Subject: Muscle-driven finger for our partner labs

Hello,

We are a start-up growing skeletal muscle from rat cells for drug testing. Our first partner labs want to see it do work. We need a small robot finger with one joint, moved by living muscle in culture medium: 30 a year, the first six with users in eight weeks. Aim for €500 each before cells and culture, tooling included.

The finger must swing at least 75° to either side of straight, at 90°/s. It carries a ring of 20 mg submerged weight at least 15 mm sideways and holds it there. Pulses off and unladen, it returns to within 15° of straight. One specimen works for a week: 1,000 pulls to each side, up to 3 s each. A camera in front reads the angle. Our clamp sits on a force sensor, so the robot, without our plug and cable, must stay under 1 g.

A mature muscle strip of 3 mm² section, held over about 5 mm, pulls 10 mN, shortens by a fifth and yields at 2 mN/mm. It needs 1 to 1.5 V/mm along its length, in 2 ms pulses at 50 Hz. It grows for ten days at 37 °C, held at both ends. Everything in the medium must pass ISO 10993-5.

The tank is 35 mm wide inside and 42 mm deep to the full mark; the level drops up to 4 mm. The clamp's flat jaws are 8 mm high, open to 3 mm, and their underside is 6 mm above the full mark. The pulse generator has two isolated channels, 23 V and 0.25 A, on a four-way PicoBlade 51021-0400 plug: one channel on poles 1 and 3, the other on 2 and 4.

The maker is a prototype firm with printers for filament, powder and resin, mills, lathes, laser cutting, wire forming, and moulding and casting partners. It buys films, metals, adhesives, connectors and cell culture from the usual trade suppliers.

Regards

---

**What 10 mN has to do**

The hardest moment is holding the ring with the finger nearly level. 20 mg weighs 0.196 mN; on its peg, 9.5 mm from the pivot, that is 1.9 µN·m, and the finger's own submerged weight brings it to about 2.0 µN·m. Everything else in the joint has to live on what the muscle has left. I design for 85° each way, to have room beyond the 75° asked.

**One muscle or two, and how it pulls**

| Choice | Alternative | Sized at the limits | Result |
|---|---|---|---|
| Two opposed muscles | One muscle and a return spring | 150° on a 0.55 mm radius takes 1.44 mm of stroke; a fifth of 4.8 mm is 0.96. A 0.37 mm radius fits, but gives 10 mN × 0.37 = 3.7 µN·m. At one end the muscle must lift the ring against a spring that can lift it at the other: 2 × 1.9 = 3.8 µN·m, before friction | Loses |
| Hub on a pin | Printed flexure, 2 mm long, 1 mm wide, 2 GPa | To take under 1.3 µN·m at 85° it must be 0.022 mm thick | Cannot be printed |
| Ribbon on a round hub | Muscle tied to a 0.55 mm lever | At 75° the lever is 0.55 × cos 75° = 0.14 mm, so 6 mN gives 0.9 µN·m | Loses |
| Electrodes at both ends of each muscle | Plates on the tank walls | 35 mm at 1 V/mm needs 35 V, and both muscles would fire | Loses |

So a thin spine hangs in the bath, with a muscle on each side and the finger at its lower end. Each muscle runs from a fixed anchor at the top to a moving anchor, from which a ribbon goes down to the hub. Hanging keeps clamp and connector dry.

From the pivot up, the 18 mm of spine hold 8.0 mm of ribbon, a 4.0 mm moving anchor, a 3.7 mm gap and a 2.3 mm fixed anchor. The nearest rows of posts that hold the tissue are about 4.8 mm apart.

**The hub radius sits in a narrow window**

Each muscle is grown to rest 1.0 mm stretched, at 2 mN, so its ribbon stays taut. At 85° the pulling muscle has 10.1 mN and the other resists with 3.6, which leaves 6.5. I count on 6.

- Friction at the pivot: 0.3 × 0.2 mm × (6 + 2 × 3.6) mN = 0.8 µN·m.
- Smallest radius: (2.0 + 0.8) / 6 = 0.47 mm.
- Largest radius: the keeper, described below, takes 0.11 of the 0.96 mm of stroke; 0.85 mm over 85° (1.48 rad) = 0.57 mm.

The waist is 1.1 mm in diameter, a radius of 0.55. It gives 6 × 0.55 = 3.3 µN·m, less 0.8 of friction and about 0.03 for winding: 2.5 against the 2.0 needed. With the finger straight the peak is 4.6.

The 0.3 mm pin runs in a 0.4 mm bore, which leaves a 0.35 mm hub wall. A 0.8 mm bore would double the friction to 1.6 and leave about 1.7 µN·m, too little.

**A ribbon that bends for nothing**

Polyester film 0.025 mm thick would take 4,000 × 0.025³/12 / (2 × 0.55) = 4.7 µN·m to wind, more than the 3.3 µN·m that a muscle gives at the end of the swing. Slit tape of 1.0 × 0.0045 mm takes about 0.03. It is strained 0.4% on the hub.

When the finger bends toward a ribbon, the pull would peel that ribbon off the blade. A 0.4 mm rod, the keeper, therefore lies over it in an open seat in the finger's root, its ends bonded. The ribbon's own bond then works in shear. The keeper sees at most about 20 mN on 2 × 0.45 × 0.4 mm of bond, under 0.06 MPa. Nothing is threaded through a slit that print or lacquer could close.

**Holding tissue while it grows**

Three gel sheets of 0.35 mm are threaded on 18 posts at each end. The stack is 1.05 mm high and the posts are parallel for 1.10. A printed jig sets the length of both ribbons and holds the finger straight until the muscles have matured.

**Gold that may wear**

Upper and lower electrodes are about 15 mm apart, so 23 V gives 1.5 V/mm on average. The lower one is forked, to pass either side of the ribbon.

A 3 s burst passes 0.2 A × 2 ms × 50 × 3 = 0.06 C. If 5% of it dissolves gold, 1,000 bursts take 3 C, or 2 mg: about 13 µm off a tip of some 8 mm². That would strip ordinary plating, so the wire is solid gold. It is 0.1 mm thick; at 0.2 mm the gold would grow from 0.23 to 0.46 g and the whole to 1.02 g, over the limit.

**Out of the bath and into the clamp**

The upper electrodes reach 21.9 mm above the pivot. Add 4 mm of falling level, 6 mm of air and 8 mm of jaw, and the collar that rests on the jaws must start above 39.9; it starts at 41.2. The stem's head is 2.0 mm thick and 6.4 wide.

The header that fits the generator's plug sits in the collar. Four insulated leads run from its tails to the electrode pads in the head, which is filled with clear medical-grade epoxy. No lead crosses the joint.

**Pieces at 30 a year**

Five printed shapes would need five moulds. At an assumed €3,000 each that is €500 a finger in the first year, the whole budget, and the wait would cost the first delivery.

| Piece | Material | Process | What it asks of the shape |
|---|---|---|---|
| Spine, finger | Resin | Resin printing, bores drilled | Bores drawn 0.38, opened to 0.4 |
| Fixed and moving anchors | Resin | Resin printing | Posts upright, free of supports |
| Stem | Clear resin | Resin printing, on edge | No support in the grooves |
| Pivot pin, keepers | Acrylic | Turning | Plain round shapes |
| Electrodes | Gold | Flat wire, bent, lacquered but for tips and pads | Edgewise bends of 2.5 widths |
| Ribbons | PET | Bought slit tape | Flat until laid |
| Muscles | Cells in gel | Bought, grown on the posts | Access from each side |
| Header, potting | PA6, epoxy | Bought | Pocket and wells |

Prints get 15 µm of medical-grade epoxy lacquer against leaching. A printed face can stand 0.05 mm proud, so tongue and fork have 0.3 mm of play.

**Order of assembly and service**

1. Stem onto spine, then electrodes, fixed anchors, header and potting.
2. Finger into the fork, pin through, its head bonded. The finger must swing by its own weight.
3. Moving anchors into the jig, ribbons laid round the hub and drawn taut, keepers on top.
4. Gel sheets onto the posts, ten days of culture, jig off.

There is no repair: a specimen is replaced after its week. It is handled by the head alone. 0.2 N sideways at the pivot puts 0.2 × 15.4 / 0.114 = 27 MPa in the spine's two 0.7 × 0.7 mm rails, and a hand easily pushes harder.

**Check against the brief**

- 75° each way: the geometry allows 85°. Whether the tissue gives its stroke there, about 0.93 mm, is to be tested.
- Ring carried 15 mm sideways: met by geometry, 2 × 9.5 × sin 75° = 18.4 mm, with a ring that fits the peg. From a bare tip a loose ring slides off as it passes straight down. It therefore hangs on a peg at the rear of the tip, parallel to the pivot, 0.5 mm thick and 1.0 mm long under a 0.9 mm head, which is printed with the finger. The ring may be up to 0.8 mm wide and 4 mm outside, with a bore of at least 1.2 mm; it then clears the floor by 5.3 + 0.25 - 4 = 1.5 mm or more. A steel ring of 3 mm outside, 2 mm inside and 0.73 mm width has the 20 mg. The brief gives no size, so the labs' own ring has to be checked against these limits.
- 20 mg held: 2.5 µN·m against 2.0 by calculation; to be tested on live tissue.
- 90°/s: to be tested.
- Return within 15°: friction of 0.24 µN·m over a centring 0.021 µN·m per degree gives 11°; to be tested.
- 1,000 pulls a side: the gold lasts about 1,700 bursts to half a tip, by estimate; to be tested, as is the tissue's week.
- Camera: met, nothing stands in front of the finger's blade.
- Under 1 g: met, 0.79 g from volumes.
- 1 to 1.5 V/mm from 23 V: missed by calculation. The average is 1.5, but the field spreads in the bath: midway between the tips, in medium of about 0.0015 S/mm, 0.2 / (2π × 0.0015 × 7.5²) = 0.4 V/mm is left. The other muscle, about 5 mm aside, gets over half of that and may fire too. Before release a sleeve of thin insulating film, open at top and bottom for gas and fresh medium, must confine the current round each muscle and its electrodes; its section has to be worked out and tested, also for trapped bubbles, and it takes a little of the 0.21 g in hand. Current about 0.2 A without sleeves, against the generator's 0.25, also to be tested. The model still lacks the sleeves.
- ISO 10993-5: to be tested.
- Tank: met, the finger sweeps under 20 mm of the 35 mm width, or under 24 with a 4 mm ring, the tip hangs 5 mm above the floor, and the upper electrodes stay 1.3 mm under at the lowest level.
- Clamp and plug: met, the 2.0 mm head enters jaws open to 3 and is flat for 11.2 mm, over their 8; the header mates with the 51021-0400, poles 1 and 3 on the right muscle, 2 and 4 on the left.
- €500: not costed. Printing, slit tape and plain bent wire serve it; prices for pieces, jig and assembly hours have to be added up before release.
- First six in eight weeks: not shown; no piece waits for a mould, but sleeves, tests and ten days of culture need a schedule.

Weak spots:

- The resting stretch of 1.0 mm exceeds the longest stroke by only 0.07. It has to be measured on the first muscles; if it comes out less, the hub radius must shrink towards 0.47 and keepers and nose move up with it, since the hub alone saves only about 0.02 mm of stroke.
- Past 22° the ribbon runs on its keeper and its lever varies from 0.55 to 0.70 mm, so angle does not follow stroke evenly.
- The moving anchors have no guides, and the finger has no end stop. Unladen, it has torque left at 85° and can run on, so the fork needs stops before release.
- The electrode tips gas and slowly dissolve. This stays open: medium that has taken a week's pulses must pass ISO 10993-5 too, and the labs must say how often they can change it.

design.py (build123d, millimetres) builds the pieces and their assembly, and ends with product, the parts list, where each made piece names the folder of its shop programs. Its other words: bodies: what moves as one, the first standing still; joins: how the copies of a body hold; joints: a tree, each at 0 in the pose drawn; flexible: thin and springy; couples: gears, screws, belts and cables; springs: their two ends; cables: drawn only; order: each copy with the way it comes from, and how far; show: about six seconds of the product at work; stands: false if it is held, hung or bolted down; mounted: what a wall, door or bench holds; slings: cloth or cord fast to two bodies; in_place: wound, tied or threaded where it sits; yearly: how many are made in a year; spec: the ratings, loads, sizes and flows of such a product; drives: what moves each axis; tools: tool points with their payload.

FILE: design.py
"""Biohybrid finger: one hinge, worked by two opposed muscles through moving anchors and ribbons.

It hangs plumb by its stem in a bath of culture medium. Bath, stand and pulse generator are bench equipment and are left out.
It is clamped and handled by the stem's head alone: spine and finger bear about 0.2 N, far more than the muscles give, but not a hand's force.
"""
import math

from build123d import *


# Heights are measured from the pivot. Pieces that come in pairs are built for the right side, x outward.
BEND = 78
SWING = 85

# Spine
SPINE_H, SPINE_T, EYE_D = 18, 0.7, 1.2
DEPTH, RAIL = 4.2, 0.7  # of the whole skeleton, and of its front and its rear rail
GAP = DEPTH - 2 * RAIL
WEB_FROM, WEB_TO = 1.6, 5.2  # the web between the rails
TONGUE_H, BAR_H, GLUE_PLAY = 1.2, 1.2, 0.2  # the stem's tongue between the rails, the top bar under it, and the play of bonded seats
TONGUE_PLAY = 0.3  # tongue and rails both print proud and are lacquered, and still leave room for the glue
TONGUE_Z = SPINE_H - TONGUE_H / 2
BAR_Z = SPINE_H - TONGUE_H - GLUE_PLAY - BAR_H / 2
EDGE_R, LEAD_IN = 0.1, 0.05

# Pivot and finger
FINGER_L, FINGER_T, TIP_R, HUB_D = 9.8, 0.6, 0.2, 1.2
FINGER_W, DRUM_D, DRUM_W = 1.1, 1.1, 1.2  # the finger's depth, and the hub's waist on which the ribbons wind
ROOT_W, FLARE_FROM, FLARE_TO = 2.1, 1.5, 3.2  # the finger widens in depth toward its hub
ROOT_T, NOSE_AT = 0.4, 1.2  # the root between the floors of its two open seats, and the blade's round nose
KEEPER_R, KEEPER_AT, KEEPER_BED = 0.2, 0.8, 0.02  # a clear rod, laid into each seat on top of the ribbon; it stands 0.3 proud of the blade
KEEPER_SEAT_R = 0.25  # a seat prints 0.1 small across, and still takes its keeper
KEEPER_X = ROOT_T / 2 + KEEPER_BED + KEEPER_R
PIVOT_D, PIVOT_HEAD, END_PLAY = 0.3, 0.7, 0.3
BORE, DRILL_STOCK = 0.4, 0.02  # of hub and eyes: drawn that much small, they print 0.1 smaller still, and are opened with the smallest stock drill
HUB_L = GAP - END_PLAY
HOOK_AT, HOOK_D, HOOK_L, HOOK_HEAD, HOOK_HEAD_L = 9.5, 0.5, 1.0, 0.9, 0.3  # a headed peg behind the tip, on which a loose ring hangs at every angle
PIVOT_Z = HOOK_HEAD / 2 + HOOK_AT * math.cos(math.radians(BEND))  # the peg's head is the lowest point

# Anchors
BLOCK_W, BLOCK_H = 1.85, 2.3
BLOCK_X, BLOCK_Z = SPINE_T / 2, SPINE_H - BLOCK_H / 2
PEG_HOLE, PEG_D, PEG_L = 0.6, 0.3, 0.25  # a peg has play in its hole when both are printed and lacquered
PEG_PITCH = 2 * (BLOCK_Z - BAR_Z)
POST_D, POST_L, POST_PITCH, POST_ROWS = 0.25, 1.15, 0.7, 3
POST_COLUMNS, SEAT_DEPTH = 6, 0.25  # posts in depth, and the ribbon's seat, a notch across the foot
PLATE_T, PLATE_H, FOOT_W, FOOT_H = 0.55, 4.0, 1.15, 0.9
PLATE_POSTS = 2.7  # the middle row, above the heel
HEEL_X, HEEL_Z = 0.7, 8.0  # inner lower edge of a moving anchor with the finger straight
PLATE_TILT, PULL_TILT = 4, 7  # of the plate and of its travel, from the spine

RIBBON_T, RIBBON_W = 0.0045, 1.0  # strained 0.4% on the hub and 1.1% on a keeper, from which it springs back
RIBBON_R, KNEE_R = 0.4, 1
BOND_TO, TAIL_END = 2.3, 1.0  # the bond runs from the nose to there along the finger; the loose end is trimmed afterwards
LEFT_TAIL, RIGHT_TAIL = 3, 28  # the angles at which the loose ends stand off the finger
WIND_R = (DRUM_D + RIBBON_T) / 2
STROKE_PER_DEGREE = math.radians(WIND_R)  # 0.87 of stroke for 90 degrees, under a quarter of the muscle's free length

# A muscle is living tissue, which no machine makes: bought rat myoblasts in gel, stamped into three sheets and grown on its posts.
SHEETS, SHEET_T, SHEET_W = 3, 0.35, 5.3  # the stack, 1.05 high, lies wholly on the parallel 1.10 of the posts; it thickens as it draws in
PRESTRETCH, RATE = 1.0, 0.002  # a muscle matures that much shorter than the jig holds it, and yields at so many newtons a millimetre
WAIST_T, MUSCLE_R, MUSCLE_END_R, MUSCLE_SINK = 1.05, 0.35, 0.15, 0.1
MUSCLE_W, SHOULDER_W, WAIST_W = 3.6, 3.5, 3.0
# Sections at the fixed and the moving end: (height over the middle row of posts, thickness, width)
ORIGIN_ROWS = [(1.1, 1.2, SHOULDER_W), (0.4, 1.4, MUSCLE_W), (-0.4, 1.45, MUSCLE_W), (-1.2, 1.3, SHOULDER_W)]
INSERTION_ROWS = [(1.3, 1.3, SHOULDER_W), (0.5, 1.4, MUSCLE_W), (-0.3, 1.35, MUSCLE_W), (-1.0, 1.2, SHOULDER_W)]
BELLY_SHARES = (0.25, 0.5, 0.75)
FURROWS, FURROW_PITCH, FURROW_R, FURROW_DEPTH = 4, 0.55, 0.6, 0.03  # where the four slots of the sheets have closed

# Electrodes: flat wire of solid fine gold, 11.9 mm3 or 0.23 g in all. The pulses wear the bare tips, and lay bare nothing but more gold.
PRONG_L, REAR_PRONG_Z, FRONT_PRONG_Z = 3.3, 5.55, 5.15
LEFT_DROOP, RIGHT_DROOP = 4, 35  # of the front prongs
TAB_Z, TAB_ROOT_L, TAB_END_L, TAB_RISE, TAB_CURL_R = 20.3, 2.1, 1.9, 6, 3
LEFT_CURL, RIGHT_CURL = 6, 38  # of the upper tabs
SPLAY, SPLAY_L = 25, 1.1  # each track turns aside before its bend, which cants the bare tip
TRACK_T, TRACK_R = 0.1, 0.3
TAB_W, TRACK_W, TRACK_Y, EDGEWISE = 1.0, 0.6, 1.5, 2.5  # a bend on edge has a radius of so many widths
TRACK_X = (SPINE_T + TRACK_T) / 2
PAD_H, TAB_TOP, HAIRPIN_Z = 1.2, 32.8, 35.5  # bare pads in the head, about 3 apart; the rest is lacquered but for the tips
CHANNEL_W, CHANNEL_DEPTH = 0.8, 0.3  # for the tracks, behind the fixed anchors

# Stem. The bath stands between 23 and 28, over the upper tabs and under the head.
STEM_T = 1.0
STOP_H, RIBS_FROM = 1.5, 22.5  # a pad at its foot, against which the fixed anchors stop, and ribs between the tracks
HEAD_FROM, HEAD_T, HEAD_W, HEAD_R, NECK_H = 30, 2.0, 6.4, 0.5, 2
DAM_H, WELL_W, WINDOW_Z = 1.0, 4.8, 38  # a well in each face holds the potting, and a window joins the two
COLLAR_WALL, COLLAR_FLOOR, COLLAR_DEPTH, SOCKET_PLAY = 0.6, 0.8, 1.5, 0.3

# Socket: Molex PicoBlade 53047-0410, which takes the plug 51021-0400 one way round only
SOCKET_Z, SOCKET_W, SOCKET_L, SOCKET_H, SOCKET_WALL, SOCKET_FLOOR = 42, 3.2, 6.75, 4.2, 0.4, 0.9
POLES, SOCKET_PITCH, POLE_X, CONTACT_D, CONTACT_L, TAIL_L = 4, 1.25, -0.45, 0.35, 2.4, 2.3
KEYWAY_W, KEYWAY_DEPTH = 0.8, 0.2
LEAD_D = 0.25


def polar(length, angle):
    """A step in the plane of motion, at an angle from straight down, positive outward."""
    return Vector(length * math.sin(math.radians(angle)), 0, -length * math.cos(math.radians(angle)))


def posts(seat):
    """The 18 posts on which one end of a muscle is threaded."""
    with BuildPart(mode=Mode.PRIVATE) as field:
        with BuildSketch(seat), GridLocations(POST_PITCH, POST_PITCH, POST_COLUMNS, POST_ROWS):
            Circle(POST_D / 2)
        extrude(amount=POST_L)
        chamfer(field.edges().filter_by(GeomType.CIRCLE).group_by(Axis(seat.origin, seat.z_dir))[-1], LEAD_IN)
    return field.part


def strip(corners, radii, thickness, width):
    """A flat band along a centre line of corners, with a radius at each."""
    with BuildPart(mode=Mode.PRIVATE) as band:
        with BuildLine() as path:
            FilletPolyline(*corners, radius=radii)
        with BuildSketch(Plane(corners[0], x_dir=(0, 1, 0), z_dir=corners[1] - corners[0])):
            Rectangle(width, thickness)
        sweep(path=path.wire())
    return band.part


def make_spine():
    """A ladder of two rails, a web and a top bar; it ends in the fork with its two eyes."""
    with BuildPart() as spine:
        with BuildSketch():
            RectangleRounded(SPINE_T, DEPTH, EDGE_R)
        extrude(amount=SPINE_H)
        with BuildSketch(Plane.XZ):
            Circle(EYE_D / 2)
        extrude(amount=DEPTH / 2, both=True)
        with BuildSketch(Plane.YZ):
            for low, high in ((-EYE_D, WEB_FROM), (WEB_TO, BAR_Z - BAR_H / 2), (BAR_Z + BAR_H / 2, SPINE_H + TONGUE_H)):
                with Locations((0, (low + high) / 2)):
                    RectangleRounded(GAP, high - low, EDGE_R)
            with Locations((0, BAR_Z)):
                Circle(PEG_HOLE / 2)
        extrude(amount=EYE_D, both=True, mode=Mode.SUBTRACT)
        with Locations(Plane.XZ.offset(DEPTH / 2)):
            CounterSinkHole((BORE - DRILL_STOCK) / 2, PIVOT_HEAD / 2, DEPTH, 90)
    return spine.part


def make_finger():
    """Hub and finger in one, hanging straight down.

    Each ribbon is laid from its own side over the hub's waist, across an open seat in the root and over the nose onto the blade.
    The root is solid: it has no slit that the print or its lacquer could close, and nothing is threaded through it.
    """
    with BuildPart() as finger:
        with BuildSketch(Plane.XZ) as side:
            Rectangle(FINGER_T, FINGER_L, align=(Align.CENTER, Align.MAX))
            fillet(side.vertices().group_by(Axis.Y)[0], TIP_R)
            with Locations((0, -KEEPER_AT)), GridLocations(ROOT_T + 2 * KEEPER_SEAT_R, 0, 2, 1):
                Circle(KEEPER_SEAT_R, mode=Mode.SUBTRACT)
        extrude(amount=ROOT_W / 2, both=True)
        with BuildSketch(Plane.YZ):
            Polygon((ROOT_W / 2, -FLARE_FROM), (FINGER_W / 2, -FLARE_TO), (FINGER_W / 2, -FINGER_L), (ROOT_W / 2, -FINGER_L), align=None)
            mirror(about=Plane.YZ)
        extrude(amount=FINGER_T, both=True, mode=Mode.SUBTRACT)
        with BuildSketch(Plane.XZ):
            Circle(HUB_D / 2)
        extrude(amount=HUB_L / 2, both=True)
        chamfer(finger.edges().filter_by(lambda edge: abs(edge.center().Y) > HUB_L / 2 - LEAD_IN), LEAD_IN)
        with BuildSketch(Plane.XZ):
            Rectangle(2 * HUB_D, 2 * NOSE_AT)
            Circle(DRUM_D / 2, mode=Mode.SUBTRACT)
            Rectangle(ROOT_T, NOSE_AT, align=(Align.CENTER, Align.MAX), mode=Mode.SUBTRACT)
            with Locations((0, -NOSE_AT)):
                Circle(FINGER_T / 2, mode=Mode.SUBTRACT)
        extrude(amount=DRUM_W / 2, both=True, mode=Mode.SUBTRACT)
        with Locations(Plane.XZ.offset(HUB_L / 2)):
            CounterSinkHole((BORE - DRILL_STOCK) / 2, BORE / 2 + LEAD_IN, HUB_L, 90)
        for size, start, length in ((HOOK_D, 0, HOOK_L), (HOOK_HEAD, HOOK_L, HOOK_HEAD_L)):
            with BuildSketch(Plane.XZ.offset(-FINGER_W / 2 - start)), Locations((0, -HOOK_AT)):
                Circle(size / 2)
            extrude(amount=-length)
    return finger.part


def make_keeper():
    """Laid on a ribbon, and bonded by its two ends in the root's seat.

    It takes the pull when the finger bends toward it, so that the ribbon's bond is never peeled and the ribbon never folded.
    """
    with BuildPart() as keeper:
        with BuildSketch():
            Circle(KEEPER_R)
        extrude(amount=ROOT_W / 2, both=True)
    return keeper.part


def make_pivot_pin():
    """Its sunk head stops in the front eye and is bonded there, away from the hub, which runs on the shank."""
    shank, head = PIVOT_D / 2, PIVOT_HEAD / 2
    with BuildPart() as pin:
        with BuildSketch(Plane.XZ):
            Polygon((0, 0), (0, -DEPTH), (shank - LEAD_IN, -DEPTH), (shank, LEAD_IN - DEPTH), (shank, shank - head), (head, 0), align=None)
        revolve(axis=Axis.Z)
    return pin.part


def make_fixed_anchor():
    """Origin in the middle of the face on the spine. One peg enters the spine, the other the slot in the stem's tongue, either way up; its top stops under the stem's pad."""
    with BuildPart() as block:
        with BuildSketch(Plane.YZ):
            Rectangle(DEPTH, BLOCK_H)
        extrude(amount=BLOCK_W)
        with BuildSketch(Plane.YZ), GridLocations(2 * TRACK_Y, 0, 2, 1):
            Rectangle(CHANNEL_W, BLOCK_H)
        extrude(amount=CHANNEL_DEPTH, mode=Mode.SUBTRACT)
        with BuildSketch(Plane.YZ), GridLocations(0, PEG_PITCH, 1, 2):
            Circle(PEG_D / 2)
        extrude(amount=-PEG_L)
        chamfer(block.edges().filter_by(GeomType.CIRCLE).group_by(Axis.X)[0], LEAD_IN)
        add(posts(Plane.YZ.offset(BLOCK_W)))
    return block.part


def make_moving_anchor():
    """Origin at the heel. The seat lies on the line of pull, so the heel hangs over 0.1 clear of the tracks at full stretch."""
    with BuildPart() as anchor:
        with BuildSketch(Plane.XZ) as side:
            Rectangle(PLATE_T, PLATE_H, align=Align.MIN)
            Rectangle(FOOT_W, FOOT_H, align=Align.MIN)
            fillet(side.vertices(), EDGE_R)
        extrude(amount=DEPTH / 2, both=True)
        with Locations((FOOT_W, 0, FOOT_H / 2)):  # the ribbon's seat
            Box(2 * SEAT_DEPTH, DRUM_W, FOOT_H, mode=Mode.SUBTRACT)
        add(posts(Plane((PLATE_T, 0, PLATE_POSTS), x_dir=(0, 1, 0), z_dir=(1, 0, 0))))
    return anchor.part


def anchor_place(bend):
    """Where a moving anchor hangs when the finger is bent so far toward its side."""
    return Pos(Vector(HEEL_X, 0, HEEL_Z) - polar(bend * STROKE_PER_DEGREE, -PULL_TILT)) * Rot(0, PLATE_TILT, 0)


def on_anchor(bend, x, z):
    return (anchor_place(bend) * Pos(x, 0, z)).position


def muscle_seats(bend):
    """The faces of the fixed and the moving anchor, each at the middle of its posts."""
    return [Plane((BLOCK_X + BLOCK_W, 0, BLOCK_Z), x_dir=(0, 1, 0), z_dir=(1, 0, 0)),
            Plane(on_anchor(bend, PLATE_T, PLATE_POSTS), x_dir=(0, 1, 0), z_dir=polar(1, 90 - PLATE_TILT))]


def muscle_rows(bend):
    """Sections from top to bottom as (middle, thickness, width). The belly thickens as it shortens."""
    top, bottom = ([(seat.from_local_coords((0, z, (t - MUSCLE_SINK) / 2)), t + MUSCLE_SINK, w) for z, t, w in rows]
                   for seat, rows in zip(muscle_seats(bend), (ORIGIN_ROWS, INSERTION_ROWS)))
    (start, t0, w0), (end, t1, w1) = top[-1], bottom[0]
    waist = WAIST_T * (1 + bend * STROKE_PER_DEGREE / (start - end).length)
    belly = []
    for share in BELLY_SHARES:
        pinch = math.sin(math.pi * share)
        belly.append((start + (end - start) * share, (t0 + t1) / 2 * (1 - pinch) + waist * pinch, (w0 + w1) / 2 * (1 - pinch) + WAIST_W * pinch))
    return top + belly + bottom


def muscle_body(bend):
    """A muscle before it takes the imprint of its posts."""
    rows = muscle_rows(bend)
    depths = [-FURROW_DEPTH] * len(ORIGIN_ROWS) + [FURROW_DEPTH] * len(BELLY_SHARES) + [-FURROW_DEPTH] * len(INSERTION_ROWS)
    with BuildPart(mode=Mode.PRIVATE) as body:
        for middle, thickness, width in rows:
            with BuildSketch(Plane(middle)):
                RectangleRounded(thickness, width, MUSCLE_R)
        loft()
        ends = body.faces().sort_by(Axis.Z)
        fillet(ends[0].edges() + ends[-1].edges(), MUSCLE_END_R)
        for face in (-1, 1):
            for n in range(FURROWS):
                y = (n - (FURROWS - 1) / 2) * FURROW_PITCH
                for (middle, thickness, _), depth in zip(rows, depths):
                    with BuildSketch(Plane(middle)), Locations((face * (thickness / 2 + FURROW_R - depth), y)):
                        Circle(FURROW_R)
                loft(mode=Mode.SUBTRACT)
        with Locations((BLOCK_X, 0, BLOCK_Z)):
            Box(BLOCK_W, DEPTH, BLOCK_H, align=(Align.MIN, Align.CENTER, Align.CENTER), mode=Mode.SUBTRACT)
        with Locations(anchor_place(bend)):
            Box(PLATE_T, DEPTH, PLATE_H, align=(Align.MIN, Align.CENTER, Align.MIN), mode=Mode.SUBTRACT)
    return body.part


def muscle(bend):
    """The tissue has drawn in to the outer posts, which lie half bare in its edges."""
    with BuildPart() as tissue:
        add(muscle_body(bend))
        for seat in muscle_seats(bend):
            add(posts(seat), mode=Mode.SUBTRACT)
    return tissue.part


def make_left_muscle():
    """Contracted."""
    return muscle(BEND)


def make_right_muscle():
    """Stretched."""
    return muscle(-BEND)


def heading(start, end):
    """The angle of a ribbon's run between two circles (centre, radius); it passes outward of one whose radius is positive."""
    step = end[0] - start[0]
    return math.degrees(math.atan2(step.X, -step.Z) + math.asin((end[1] - start[1]) / step.length))


def on_finger(bend, along, off=0):
    return polar(along, bend) + polar(off, bend + 90)


def ribbon_path(bend, tail):
    """Corners and radii: down the seat, round the hub unless the keeper lifts it off, round keeper and nose, along the blade, and a loose end."""
    start, knee = (on_anchor(bend, FOOT_W - SEAT_DEPTH + RIBBON_T / 2, z) for z in (FOOT_H, 0))
    nose_r = (FINGER_T + RIBBON_T) / 2
    end = on_finger(bend, BOND_TO, nose_r)
    circles = [(knee, 0), (Vector(), WIND_R), (on_finger(bend, KEEPER_AT, KEEPER_X), -KEEPER_R - RIBBON_T / 2), (on_finger(bend, NOSE_AT), nose_r), (end, 0)]
    if heading(*circles[:2]) < heading(*circles[1:3]):
        del circles[1]
    corners, radii = [start, knee], [KNEE_R]
    for before, (centre, radius), after in zip(circles, circles[1:], circles[2:]):
        comes, goes = heading(before, (centre, radius)), heading((centre, radius), after)
        corners.append(centre + polar(radius / math.cos(math.radians(comes - goes) / 2), (comes + goes) / 2 + 90))
        radii.append(abs(radius))
    return [*corners, end, end + polar(TAIL_END, bend + tail)], [*radii, RIBBON_R]


LEFT_RIBBON, RIGHT_RIBBON = ribbon_path(BEND, LEFT_TAIL), ribbon_path(-BEND, RIGHT_TAIL)


def make_left_ribbon():
    with BuildPart() as ribbon:
        add(strip(*LEFT_RIBBON, RIBBON_T, RIBBON_W))
    return ribbon.part


def make_right_ribbon():
    with BuildPart() as ribbon:
        add(strip(*RIGHT_RIBBON, RIBBON_T, RIBBON_W))
    return ribbon.part


def track_path(y, top, root, splay, legs):
    """Corners of a track: down the spine, aside by the splay, and out along legs of (length, angle) to its bare tip."""
    corners = [Vector(TRACK_X, y, top), Vector(TRACK_X, y, root + SPLAY_L * math.cos(math.radians(splay)))]
    for length, angle in ((SPLAY_L, 0), *legs):
        corners.append(corners[-1] + polar(length, angle).rotate(Axis.X, splay))
    return corners


def tab_path(front, curl):
    """front is the sign of y on the side toward the viewer."""
    legs = (TAB_ROOT_L, 90 + TAB_RISE), (TAB_END_L, 90 + TAB_RISE + curl)
    return track_path(0, TAB_TOP, TAB_Z, front * SPLAY, legs), [EDGEWISE * TAB_W, TRACK_R, TAB_CURL_R]


def prong_paths(front, droop):
    return [(track_path(side * TRACK_Y, HAIRPIN_Z, root, side * SPLAY, [(PRONG_L, 90 - angle)]), [EDGEWISE * TRACK_W, TRACK_R])
            for side, root, angle in ((front, FRONT_PRONG_Z, droop), (-front, REAR_PRONG_Z, 0))]


LEFT_TAB, RIGHT_TAB = tab_path(1, LEFT_CURL), tab_path(-1, RIGHT_CURL)
LEFT_PRONGS, RIGHT_PRONGS = prong_paths(1, LEFT_DROOP), prong_paths(-1, RIGHT_DROOP)


def upper_electrode(path):
    """The middle track of a side, bent out above the fixed anchor."""
    with BuildPart() as electrode:
        add(strip(*path, TRACK_T, TAB_W))
    return electrode.part


def make_left_upper_electrode():
    return upper_electrode(LEFT_TAB)


def make_right_upper_electrode():
    return upper_electrode(RIGHT_TAB)


def lower_electrode(*paths):
    """A hairpin, whose two prongs pass on either side of the ribbon."""
    with BuildPart() as electrode:
        with BuildSketch(Plane.XY.offset(HAIRPIN_Z)), Locations((TRACK_X, TRACK_Y)):
            Rectangle(TRACK_T, TRACK_W)
        revolve(axis=Axis((0, 0, HAIRPIN_Z), (1, 0, 0)), revolution_arc=180)
        for path in paths:
            add(strip(*path, TRACK_T, TRACK_W))
    return electrode.part


def make_left_lower_electrode():
    return lower_electrode(*LEFT_PRONGS)


def make_right_lower_electrode():
    return lower_electrode(*RIGHT_PRONGS)


def make_stem():
    """Its tongue stands between the spine's rails. Grooves in both faces locate the tracks and lead them into the wells of its head.

    A flat clamp grips the potted head by its two faces, and the socket's collar rests on the jaws.
    """
    foot, channel = (Align.CENTER, Align.MIN), 2 * TRACK_Y + TRACK_W + GLUE_PLAY
    rib_in, rib_out = (TAB_W + GLUE_PLAY) / 2, TRACK_Y - (TRACK_W + GLUE_PLAY) / 2
    with BuildPart() as stem:
        with BuildSketch(Plane.YZ), Locations((0, SPINE_H)):
            Rectangle(DEPTH, HEAD_FROM - SPINE_H, align=foot)
        extrude(amount=STEM_T / 2, both=True)
        for z, grown in ((HEAD_FROM - NECK_H, 0), (HEAD_FROM, HEAD_T - STEM_T)):
            with BuildSketch(Plane.XY.offset(z)):
                Rectangle(STEM_T + grown, DEPTH + grown)
        loft()
        with BuildSketch(Plane.YZ) as tongue, Locations((0, TONGUE_Z)):
            Rectangle(GAP - TONGUE_PLAY, TONGUE_H)
            chamfer(tongue.vertices().group_by(Axis.Y)[0], TIP_R)
            Circle(PEG_HOLE / 2, mode=Mode.SUBTRACT)
            Rectangle(PEG_HOLE, TONGUE_H / 2, align=foot, mode=Mode.SUBTRACT)  # a slot for the pegs, since the shoulders set the stem's height
        extrude(amount=SPINE_T / 2, both=True)
        with BuildSketch(Plane.YZ), Locations((0, HEAD_FROM)):
            RectangleRounded(HEAD_W, SOCKET_Z - HEAD_FROM, HEAD_R, align=foot)
        extrude(amount=HEAD_T / 2, both=True)
        with BuildSketch(Plane.XY.offset(SOCKET_Z - COLLAR_FLOOR)):
            RectangleRounded(SOCKET_W + SOCKET_PLAY + 2 * COLLAR_WALL, SOCKET_L + SOCKET_PLAY + 2 * COLLAR_WALL, HEAD_R)
        extrude(amount=COLLAR_FLOOR + COLLAR_DEPTH)
        with BuildSketch(Plane.XY.offset(SOCKET_Z)):
            Rectangle(SOCKET_W + SOCKET_PLAY, SOCKET_L + SOCKET_PLAY)
        extrude(amount=COLLAR_DEPTH, mode=Mode.SUBTRACT)
        chamfer(stem.faces().sort_by(Axis.Z)[-1].inner_wires()[0].edges(), TIP_R)
        with BuildSketch(Plane.YZ.offset(SPINE_T / 2)):
            with Locations((0, SPINE_H)):
                Rectangle(channel, HAIRPIN_Z - SPINE_H, align=foot)
                Rectangle(2 * rib_out, STOP_H, align=foot, mode=Mode.SUBTRACT)
            with Locations((0, HEAD_FROM + DAM_H)):
                Rectangle(WELL_W, SOCKET_Z - HEAD_FROM - DAM_H, align=foot)
            with Locations((0, RIBS_FROM)), GridLocations(rib_in + rib_out, 0, 2, 1):
                Rectangle(rib_out - rib_in, TAB_TOP + PAD_H - RIBS_FROM, align=foot, mode=Mode.SUBTRACT)
        grooves = extrude(amount=(HEAD_T - SPINE_T) / 2, mode=Mode.SUBTRACT)
        mirror(grooves, about=Plane.YZ, mode=Mode.SUBTRACT)
        with BuildSketch(Plane.YZ), Locations((0, WINDOW_Z)):
            Rectangle(WELL_W, SOCKET_Z - WINDOW_Z, align=foot)
        extrude(amount=HEAD_T / 2, both=True, mode=Mode.SUBTRACT)
    return stem.part


def make_socket():
    """Keyways guide the plug. The row of pins lies off the shroud's middle, so a reversed plug lands on their tips and makes no contact."""
    with BuildPart() as socket:
        with BuildSketch():
            Rectangle(SOCKET_W, SOCKET_L)
        extrude(amount=SOCKET_H)
        with BuildSketch(Plane.XY.offset(SOCKET_FLOOR)):
            Rectangle(SOCKET_W - 2 * SOCKET_WALL, SOCKET_L - 2 * SOCKET_WALL)
            with Locations((POLE_X + KEYWAY_W / 2, 0)):
                Rectangle(KEYWAY_W, SOCKET_L - 2 * (SOCKET_WALL - KEYWAY_DEPTH))
        extrude(amount=SOCKET_H, mode=Mode.SUBTRACT)
        with BuildSketch(Plane.XY.offset(-TAIL_L)), Locations((POLE_X, 0)), GridLocations(0, SOCKET_PITCH, 1, POLES):
            Circle(CONTACT_D / 2)
        extrude(amount=TAIL_L + SOCKET_FLOOR + CONTACT_L)
    return socket.part


def make_potting():
    """Poured into the taped-up head; it buries the tails, the leads and all eight joints."""
    with BuildPart() as potting:
        with Locations((0, 0, HEAD_FROM)):
            Box(HEAD_T, WELL_W, SOCKET_Z - HEAD_FROM, align=(Align.CENTER, Align.CENTER, Align.MIN))
        add(make_stem(), mode=Mode.SUBTRACT)
        with Locations((0, 0, SOCKET_Z)):
            add(make_socket(), mode=Mode.SUBTRACT)
        with PolarLocations(0, 2):
            add([make_right_upper_electrode(), make_right_lower_electrode()], mode=Mode.SUBTRACT)
    return potting.part


RIGHT = Pos(0, 0, PIVOT_Z)
LEFT = RIGHT * Rot(0, 0, 180)
FINGER = RIGHT * Rot(0, BEND, 0)

if __name__ == "__main__":
    fixed_anchor, moving_anchor, keeper = make_fixed_anchor(), make_moving_anchor(), make_keeper()
    assembly = Compound(children=[
        RIGHT * make_spine(),  # Spine-1
        RIGHT * make_stem(),  # Stem-1
        FINGER * make_finger(),  # Finger-1
        *[FINGER * Pos(x * KEEPER_X, 0, -KEEPER_AT) * Rot(90, 0, 0) * keeper for x in (-1, 1)],  # Keeper
        RIGHT * Pos(0, -DEPTH / 2, 0) * Rot(90, 0, 0) * make_pivot_pin(),  # Pivot pin-1
        *[side * Pos(BLOCK_X, 0, BLOCK_Z) * fixed_anchor for side in (LEFT, RIGHT)],  # Fixed anchor
        LEFT * anchor_place(BEND) * moving_anchor,  # Moving anchor-1
        RIGHT * anchor_place(-BEND) * moving_anchor,  # Moving anchor-2
        LEFT * make_left_muscle(),  # Left muscle-1
        RIGHT * make_right_muscle(),  # Right muscle-1
        LEFT * make_left_ribbon(),  # Left ribbon-1
        RIGHT * make_right_ribbon(),  # Right ribbon-1
        LEFT * make_left_upper_electrode(),  # Left upper electrode-1
        RIGHT * make_right_upper_electrode(),  # Right upper electrode-1
        LEFT * make_left_lower_electrode(),  # Left lower electrode-1
        RIGHT * make_right_lower_electrode(),  # Right lower electrode-1
        RIGHT * Pos(0, 0, SOCKET_Z) * make_socket(),  # Socket-1
        RIGHT * make_potting(),  # Potting-1
    ])


def made(name, material, finish, **more):
    return {name: {"folder": name.lower().replace(" ", "_"), "material": material, "finish": finish, **more}}


def at(side, point):
    return list((side * Pos(point)).position)


def way(side, step):
    return list(Vector(at(side, step.normalized())) - side.position)


def stroke(name, side, bend):
    """A muscle's stroke, positive as it shortens."""
    return {"name": f"{name} muscle", "type": "slide", "on": "frame", "moves": f"{name} anchor",
            "at": at(side, on_anchor(bend, FOOT_W, PLATE_POSTS)), "axis": way(side, polar(-1, -PULL_TILT)),
            "range": [(end - bend) * STROKE_PER_DEGREE for end in (-SWING, SWING)]}


def muscle_ends(name, side, bend):
    top, bottom = (at(side, seat.offset(POST_L / 2).origin) for seat in muscle_seats(bend))
    return {"from": ["frame", top], "to": [f"{name} anchor", bottom]}


def tendon(name, side, corners):
    """The ribbon as the flat cable that it is, from the anchor's foot to the hub."""
    foot, run = corners[1], (corners[2] - corners[1]).normalized()
    ends = (f"{name} anchor", foot), ("finger", foot - run * foot.dot(run))
    return {"d": RIBBON_T, "finish": "clear", "through": [[body, at(side, point), way(side, run)] for body, point in ends]}


def lead(side, pole, pad_y, pad_top):
    """From a tail of the socket, so many pitches from its middle, down a well to an electrode's pad."""
    y = pole * SOCKET_PITCH
    tail = [POLE_X, at(side, (0, y, 0))[1], PIVOT_Z + SOCKET_Z - TAIL_L]
    over, pad = (HEAD_T / 2 - LEAD_D, (y + pad_y) / 2, HAIRPIN_Z + TRACK_Y), (TRACK_X + (TRACK_T + LEAD_D) / 2, pad_y, pad_top - PAD_H / 2)
    return {"d": LEAD_D, "finish": "black plastic", "through": [["frame", point, [0, 0, -1]] for point in (tail, at(side, over), at(side, pad))]}


def torque(pull, bend):
    """Newton metres at the finger when one muscle outpulls the other by so much. The pin bears the tension of both."""
    resting = RATE * (PRESTRETCH + bend * STROKE_PER_DEGREE)
    return (pull * (1 - RIBBON_LOSS) * WIND_R - FRICTION * BORE / 2 * (pull + 2 * resting)) / 1000


# A tetanus adds 10 mN to a resting pull of 2. It outpulls the other muscle by those 10 with the finger straight, and by over 6 at the end of the range.
PULL, PEAK_PULL = 0.006, 0.010  # newtons by which a muscle outpulls the other, held and at most
FRICTION, RIBBON_LOSS = 0.3, 0.01  # of the wet pivot, and the share that bending the ribbon takes
TORQUE, PEAK_TORQUE = torque(PULL, SWING), torque(PEAK_PULL, 0)  # 2.5 and 4.6 micronewton metres; payload and finger ask 2.0 in the bath, 2.3 in air
THICK_RESIN, THIN_RESIN, TISSUE = "#852208 plastic", "#c4450f plastic", "#ffcfb0 rubber"  # one translucent red-orange resin
MUSCLE = (f"primary rat skeletal myoblasts in basement-membrane gel, 50 million cells/mL, 0.05 mL; grown on the posts into a living muscle: "
          f"pull {PEAK_PULL * 1000:g} mN, rate {RATE * 1000:g} mN/mm, free length {PRESTRETCH} less than fitted with the finger straight")
TAPE = f"slit polyester film tape {RIBBON_W} x {RIBBON_T}, corona-treated"
PAIRS = ((1, "Left", -1), (2, "Right", 1))  # number of the copy, side, and its sign of x

product = {
    "name": "Biohybrid finger with an antagonistic pair of muscles",
    "yearly": 30,
    "pieces": {
        **made("Spine", "resin", THICK_RESIN),
        **made("Finger", "resin", THICK_RESIN),
        **made("Fixed anchor", "resin", THICK_RESIN),
        **made("Moving anchor", "resin", THIN_RESIN),
        **made("Stem", "resin", "clear"),
        **made("Pivot pin", "acrylic", THIN_RESIN),  # turned from tinted rod, as a printed pin would bind
        **made("Keeper", "acrylic", "clear"),
        **{f"{side} muscle": {"bought": MUSCLE, "material": "hydrogel", "finish": TISSUE, "grams": 0.035} for _, side, _ in PAIRS},
        **{f"{side} ribbon": {"bought": TAPE, "material": "PET", "finish": "clear", "flexible": True} for _, side, _ in PAIRS},
        **made("Left upper electrode", "gold", "gold"),
        **made("Right upper electrode", "gold", "gold"),
        **made("Left lower electrode", "gold", "gold"),
        **made("Right lower electrode", "gold", "gold"),
        "Socket": {"bought": "Molex PicoBlade 53047-0410 keyed header, 4 poles, 1.25 pitch, 125 V 1 A", "material": "PA6", "finish": "white plastic", "grams": 0.1},
        "Potting": {"bought": "clear two-part potting epoxy, medical grade", "material": "resin", "finish": "clear"},
    },
    # Each ribbon is fast to the finger as much as to its anchor, with which it is listed
    "bodies": {
        "frame": ["Spine-1"],
        "finger": ["Finger-1", "Keeper-1", "Keeper-2"],
        "left anchor": ["Moving anchor-1", "Left ribbon-1"],
        "right anchor": ["Moving anchor-2", "Right ribbon-1"],
    },
    # All bonds are of medical-grade epoxy, and are loaded in shear, but for the keepers': these are light-cured, and are pulled at 0.05 MPa at most.
    "joins": [
        ["Stem-1", "Spine-1", "glue"],
        ["Pivot pin-1", "Spine-1", "glue"],
        *[[f"Keeper-{n}", "Finger-1", "glue"] for n, _, _ in PAIRS],
        ["Socket-1", "Stem-1", "glue"],
        ["Potting-1", "Stem-1", "glue"],
        *[[f"Fixed anchor-{n}", base, "glue"] for n, _, _ in PAIRS for base in ("Spine-1", "Stem-1")],
        *[[f"{side} {place} electrode-1", base, "glue"] for _, side, _ in PAIRS for place, base in (("upper", "Stem-1"), ("lower", "Stem-1"), ("lower", "Spine-1"))],
        *[[f"{side} ribbon-1", other, "glue"] for n, side, _ in PAIRS for other in ("Finger-1", f"Moving anchor-{n}")],
    ],
    "joints": [
        {"name": "finger", "type": "hinge", "on": "frame", "moves": "finger", "at": [0, 0, PIVOT_Z], "axis": [0, 1, 0], "range": [-SWING - BEND, SWING - BEND]},
        stroke("left", LEFT, BEND),
        stroke("right", RIGHT, -BEND),
    ],
    # Two taut ribbons tie the strokes to the finger's angle. Past 22 degrees the pulling one runs on its keeper, at a lever of up to 0.7, and of 0.58 at the end, which is left out
    "couples": [{"follows": f"{side.lower()} muscle", "drive": "finger", "ratio": -x * STROKE_PER_DEGREE, "cable": True} for _, side, x in PAIRS],
    "slings": [[f"{side} ribbon-1", "finger", f"{side.lower()} anchor"] for _, side, _ in PAIRS],
    # The prestretch of 1.0 is more than a stroke, 0.93 at most, so both ribbons stay taut and the hub stays on its pin over the whole range.
    "springs": [{"copy": "Left muscle-1", **muscle_ends("left", LEFT, BEND)}, {"copy": "Right muscle-1", **muscle_ends("right", RIGHT, -BEND)}],
    # One axis, two actuators: each muscle only pulls, and bends the finger toward its own side, so their ratings never add.
    "drives": [{"joint": "finger", "by": [f"{side} muscle-1", f"Moving anchor-{n}"], "rated": TORQUE, "peak": PEAK_TORQUE, "speed": 90} for n, side, _ in PAIRS],
    "tools": [{"on": "Finger-1", "at": at(FINGER, (0, (FINGER_W + HOOK_L) / 2, -HOOK_AT)), "payload_kg": 20e-6}],  # submerged weight
    # Supply: two isolated channels of a bench pulse generator, 15 to 23 V, 2 ms pulses at 1 to 50 Hz; the bath draws about 0.2 A, and the generator limits it.
    # A tip holds 6.8 mg of gold, or 10 C. If 5% of a burst's 0.06 C dissolves it, half is left after 1700 bursts; a week's work is taken as 1000 a side.
    # Left muscle: poles 2 and 4 of the socket, two leads, left upper and lower electrode; the medium closes the circuit over the 15 mm between them.
    # Right muscle: the same from poles 3 and 1. No lead crosses the joint, and there is no board, brake, encoder or sensor.
    # The leads are insulated, soldered to the tails before the socket goes in, and joined to the pads with silver epoxy.
    # The generator's output switch is the stop: without pulses the equal resting pulls bring the finger back to within about 11 degrees of straight.
    "cables": [
        *[lead(side, -1.5, -TRACK_Y, HAIRPIN_Z) for side in (LEFT, RIGHT)],
        *[lead(side, 0.5, 0, TAB_TOP) for side in (LEFT, RIGHT)],
        tendon("left", LEFT, LEFT_RIBBON[0]),
        tendon("right", RIGHT, RIGHT_RIBBON[0]),
    ],
    "order": [
        {"put": ["Spine-1"]},
        {"put": ["Stem-1"], "from": [0, 0, 1], "travel": 5},
        *[{"put": [f"{side} {place} electrode-1"], "from": [x, 0, 0], "travel": 6} for _, side, x in PAIRS for place in ("lower", "upper")],
        *[{"put": [f"Fixed anchor-{n}"], "from": [x, 0, 0], "travel": 6} for n, _, x in PAIRS],
        {"put": ["Socket-1"], "from": [0, 0, 1], "travel": 8},
        {"put": ["Potting-1"], "in_place": "poured"},
        {"put": ["Finger-1"], "from": [0, 0, -1], "travel": 4},
        {"put": ["Pivot pin-1"], "from": [0, -1, 0], "travel": 6},
        # The culture jig's two halves close round the skeleton and hold the finger straight; each moving anchor is stood on its ledges through a window.
        *[{"put": [f"Moving anchor-{n}"], "from": [x, 0, 0], "travel": 6} for n, _, x in PAIRS],
        # Each ribbon is bonded to its anchor, laid round the hub and drawn taut by its loose end; its keeper is laid on top, and both are bonded to the finger.
        *[{"put": [f"{side} ribbon-1"], "in_place": "wound"} for _, side, _ in PAIRS],
        *[{"put": [f"Keeper-{n}"], "from": way(RIGHT, polar(x, 90 - BEND)), "travel": 1.5} for n, _, x in PAIRS],
        # In the cell laboratory: sterilise, soak the posts in fibronectin, to which the cells bind, thread three gel sheets on a side, and cover its posts before turning over.
        # Culture ten days at 37 C in 5% CO2, the first two with the covers on; then open the jig, which frees the finger and so both muscles at once.
        *[{"put": [f"{side} muscle-1"], "from": [x, 0, 0], "travel": 5} for _, side, x in PAIRS],
    ],
    "show": [{"move": {"finger": bend - BEND}, "seconds": seconds} for bend, seconds in ((0, 1.0), (-60, 0.9), (-60, 0.5), (0, 0.9), (20, 0.4), (0, 0.4), (BEND, 1.2), (BEND, 0.7))],
    "stands": False,
    "mounted": ["Stem-1"],
    # The load is one of strength, and no duty of the drive: a blocked finger takes a muscle's whole peak pull, with nothing lost in the pivot.
    "spec": {"grams": 0.19 + 0.60, "volts": 23, "loads": [{"joint": "finger", "newton_metres": PEAK_PULL * WIND_R / 1000}]},
}
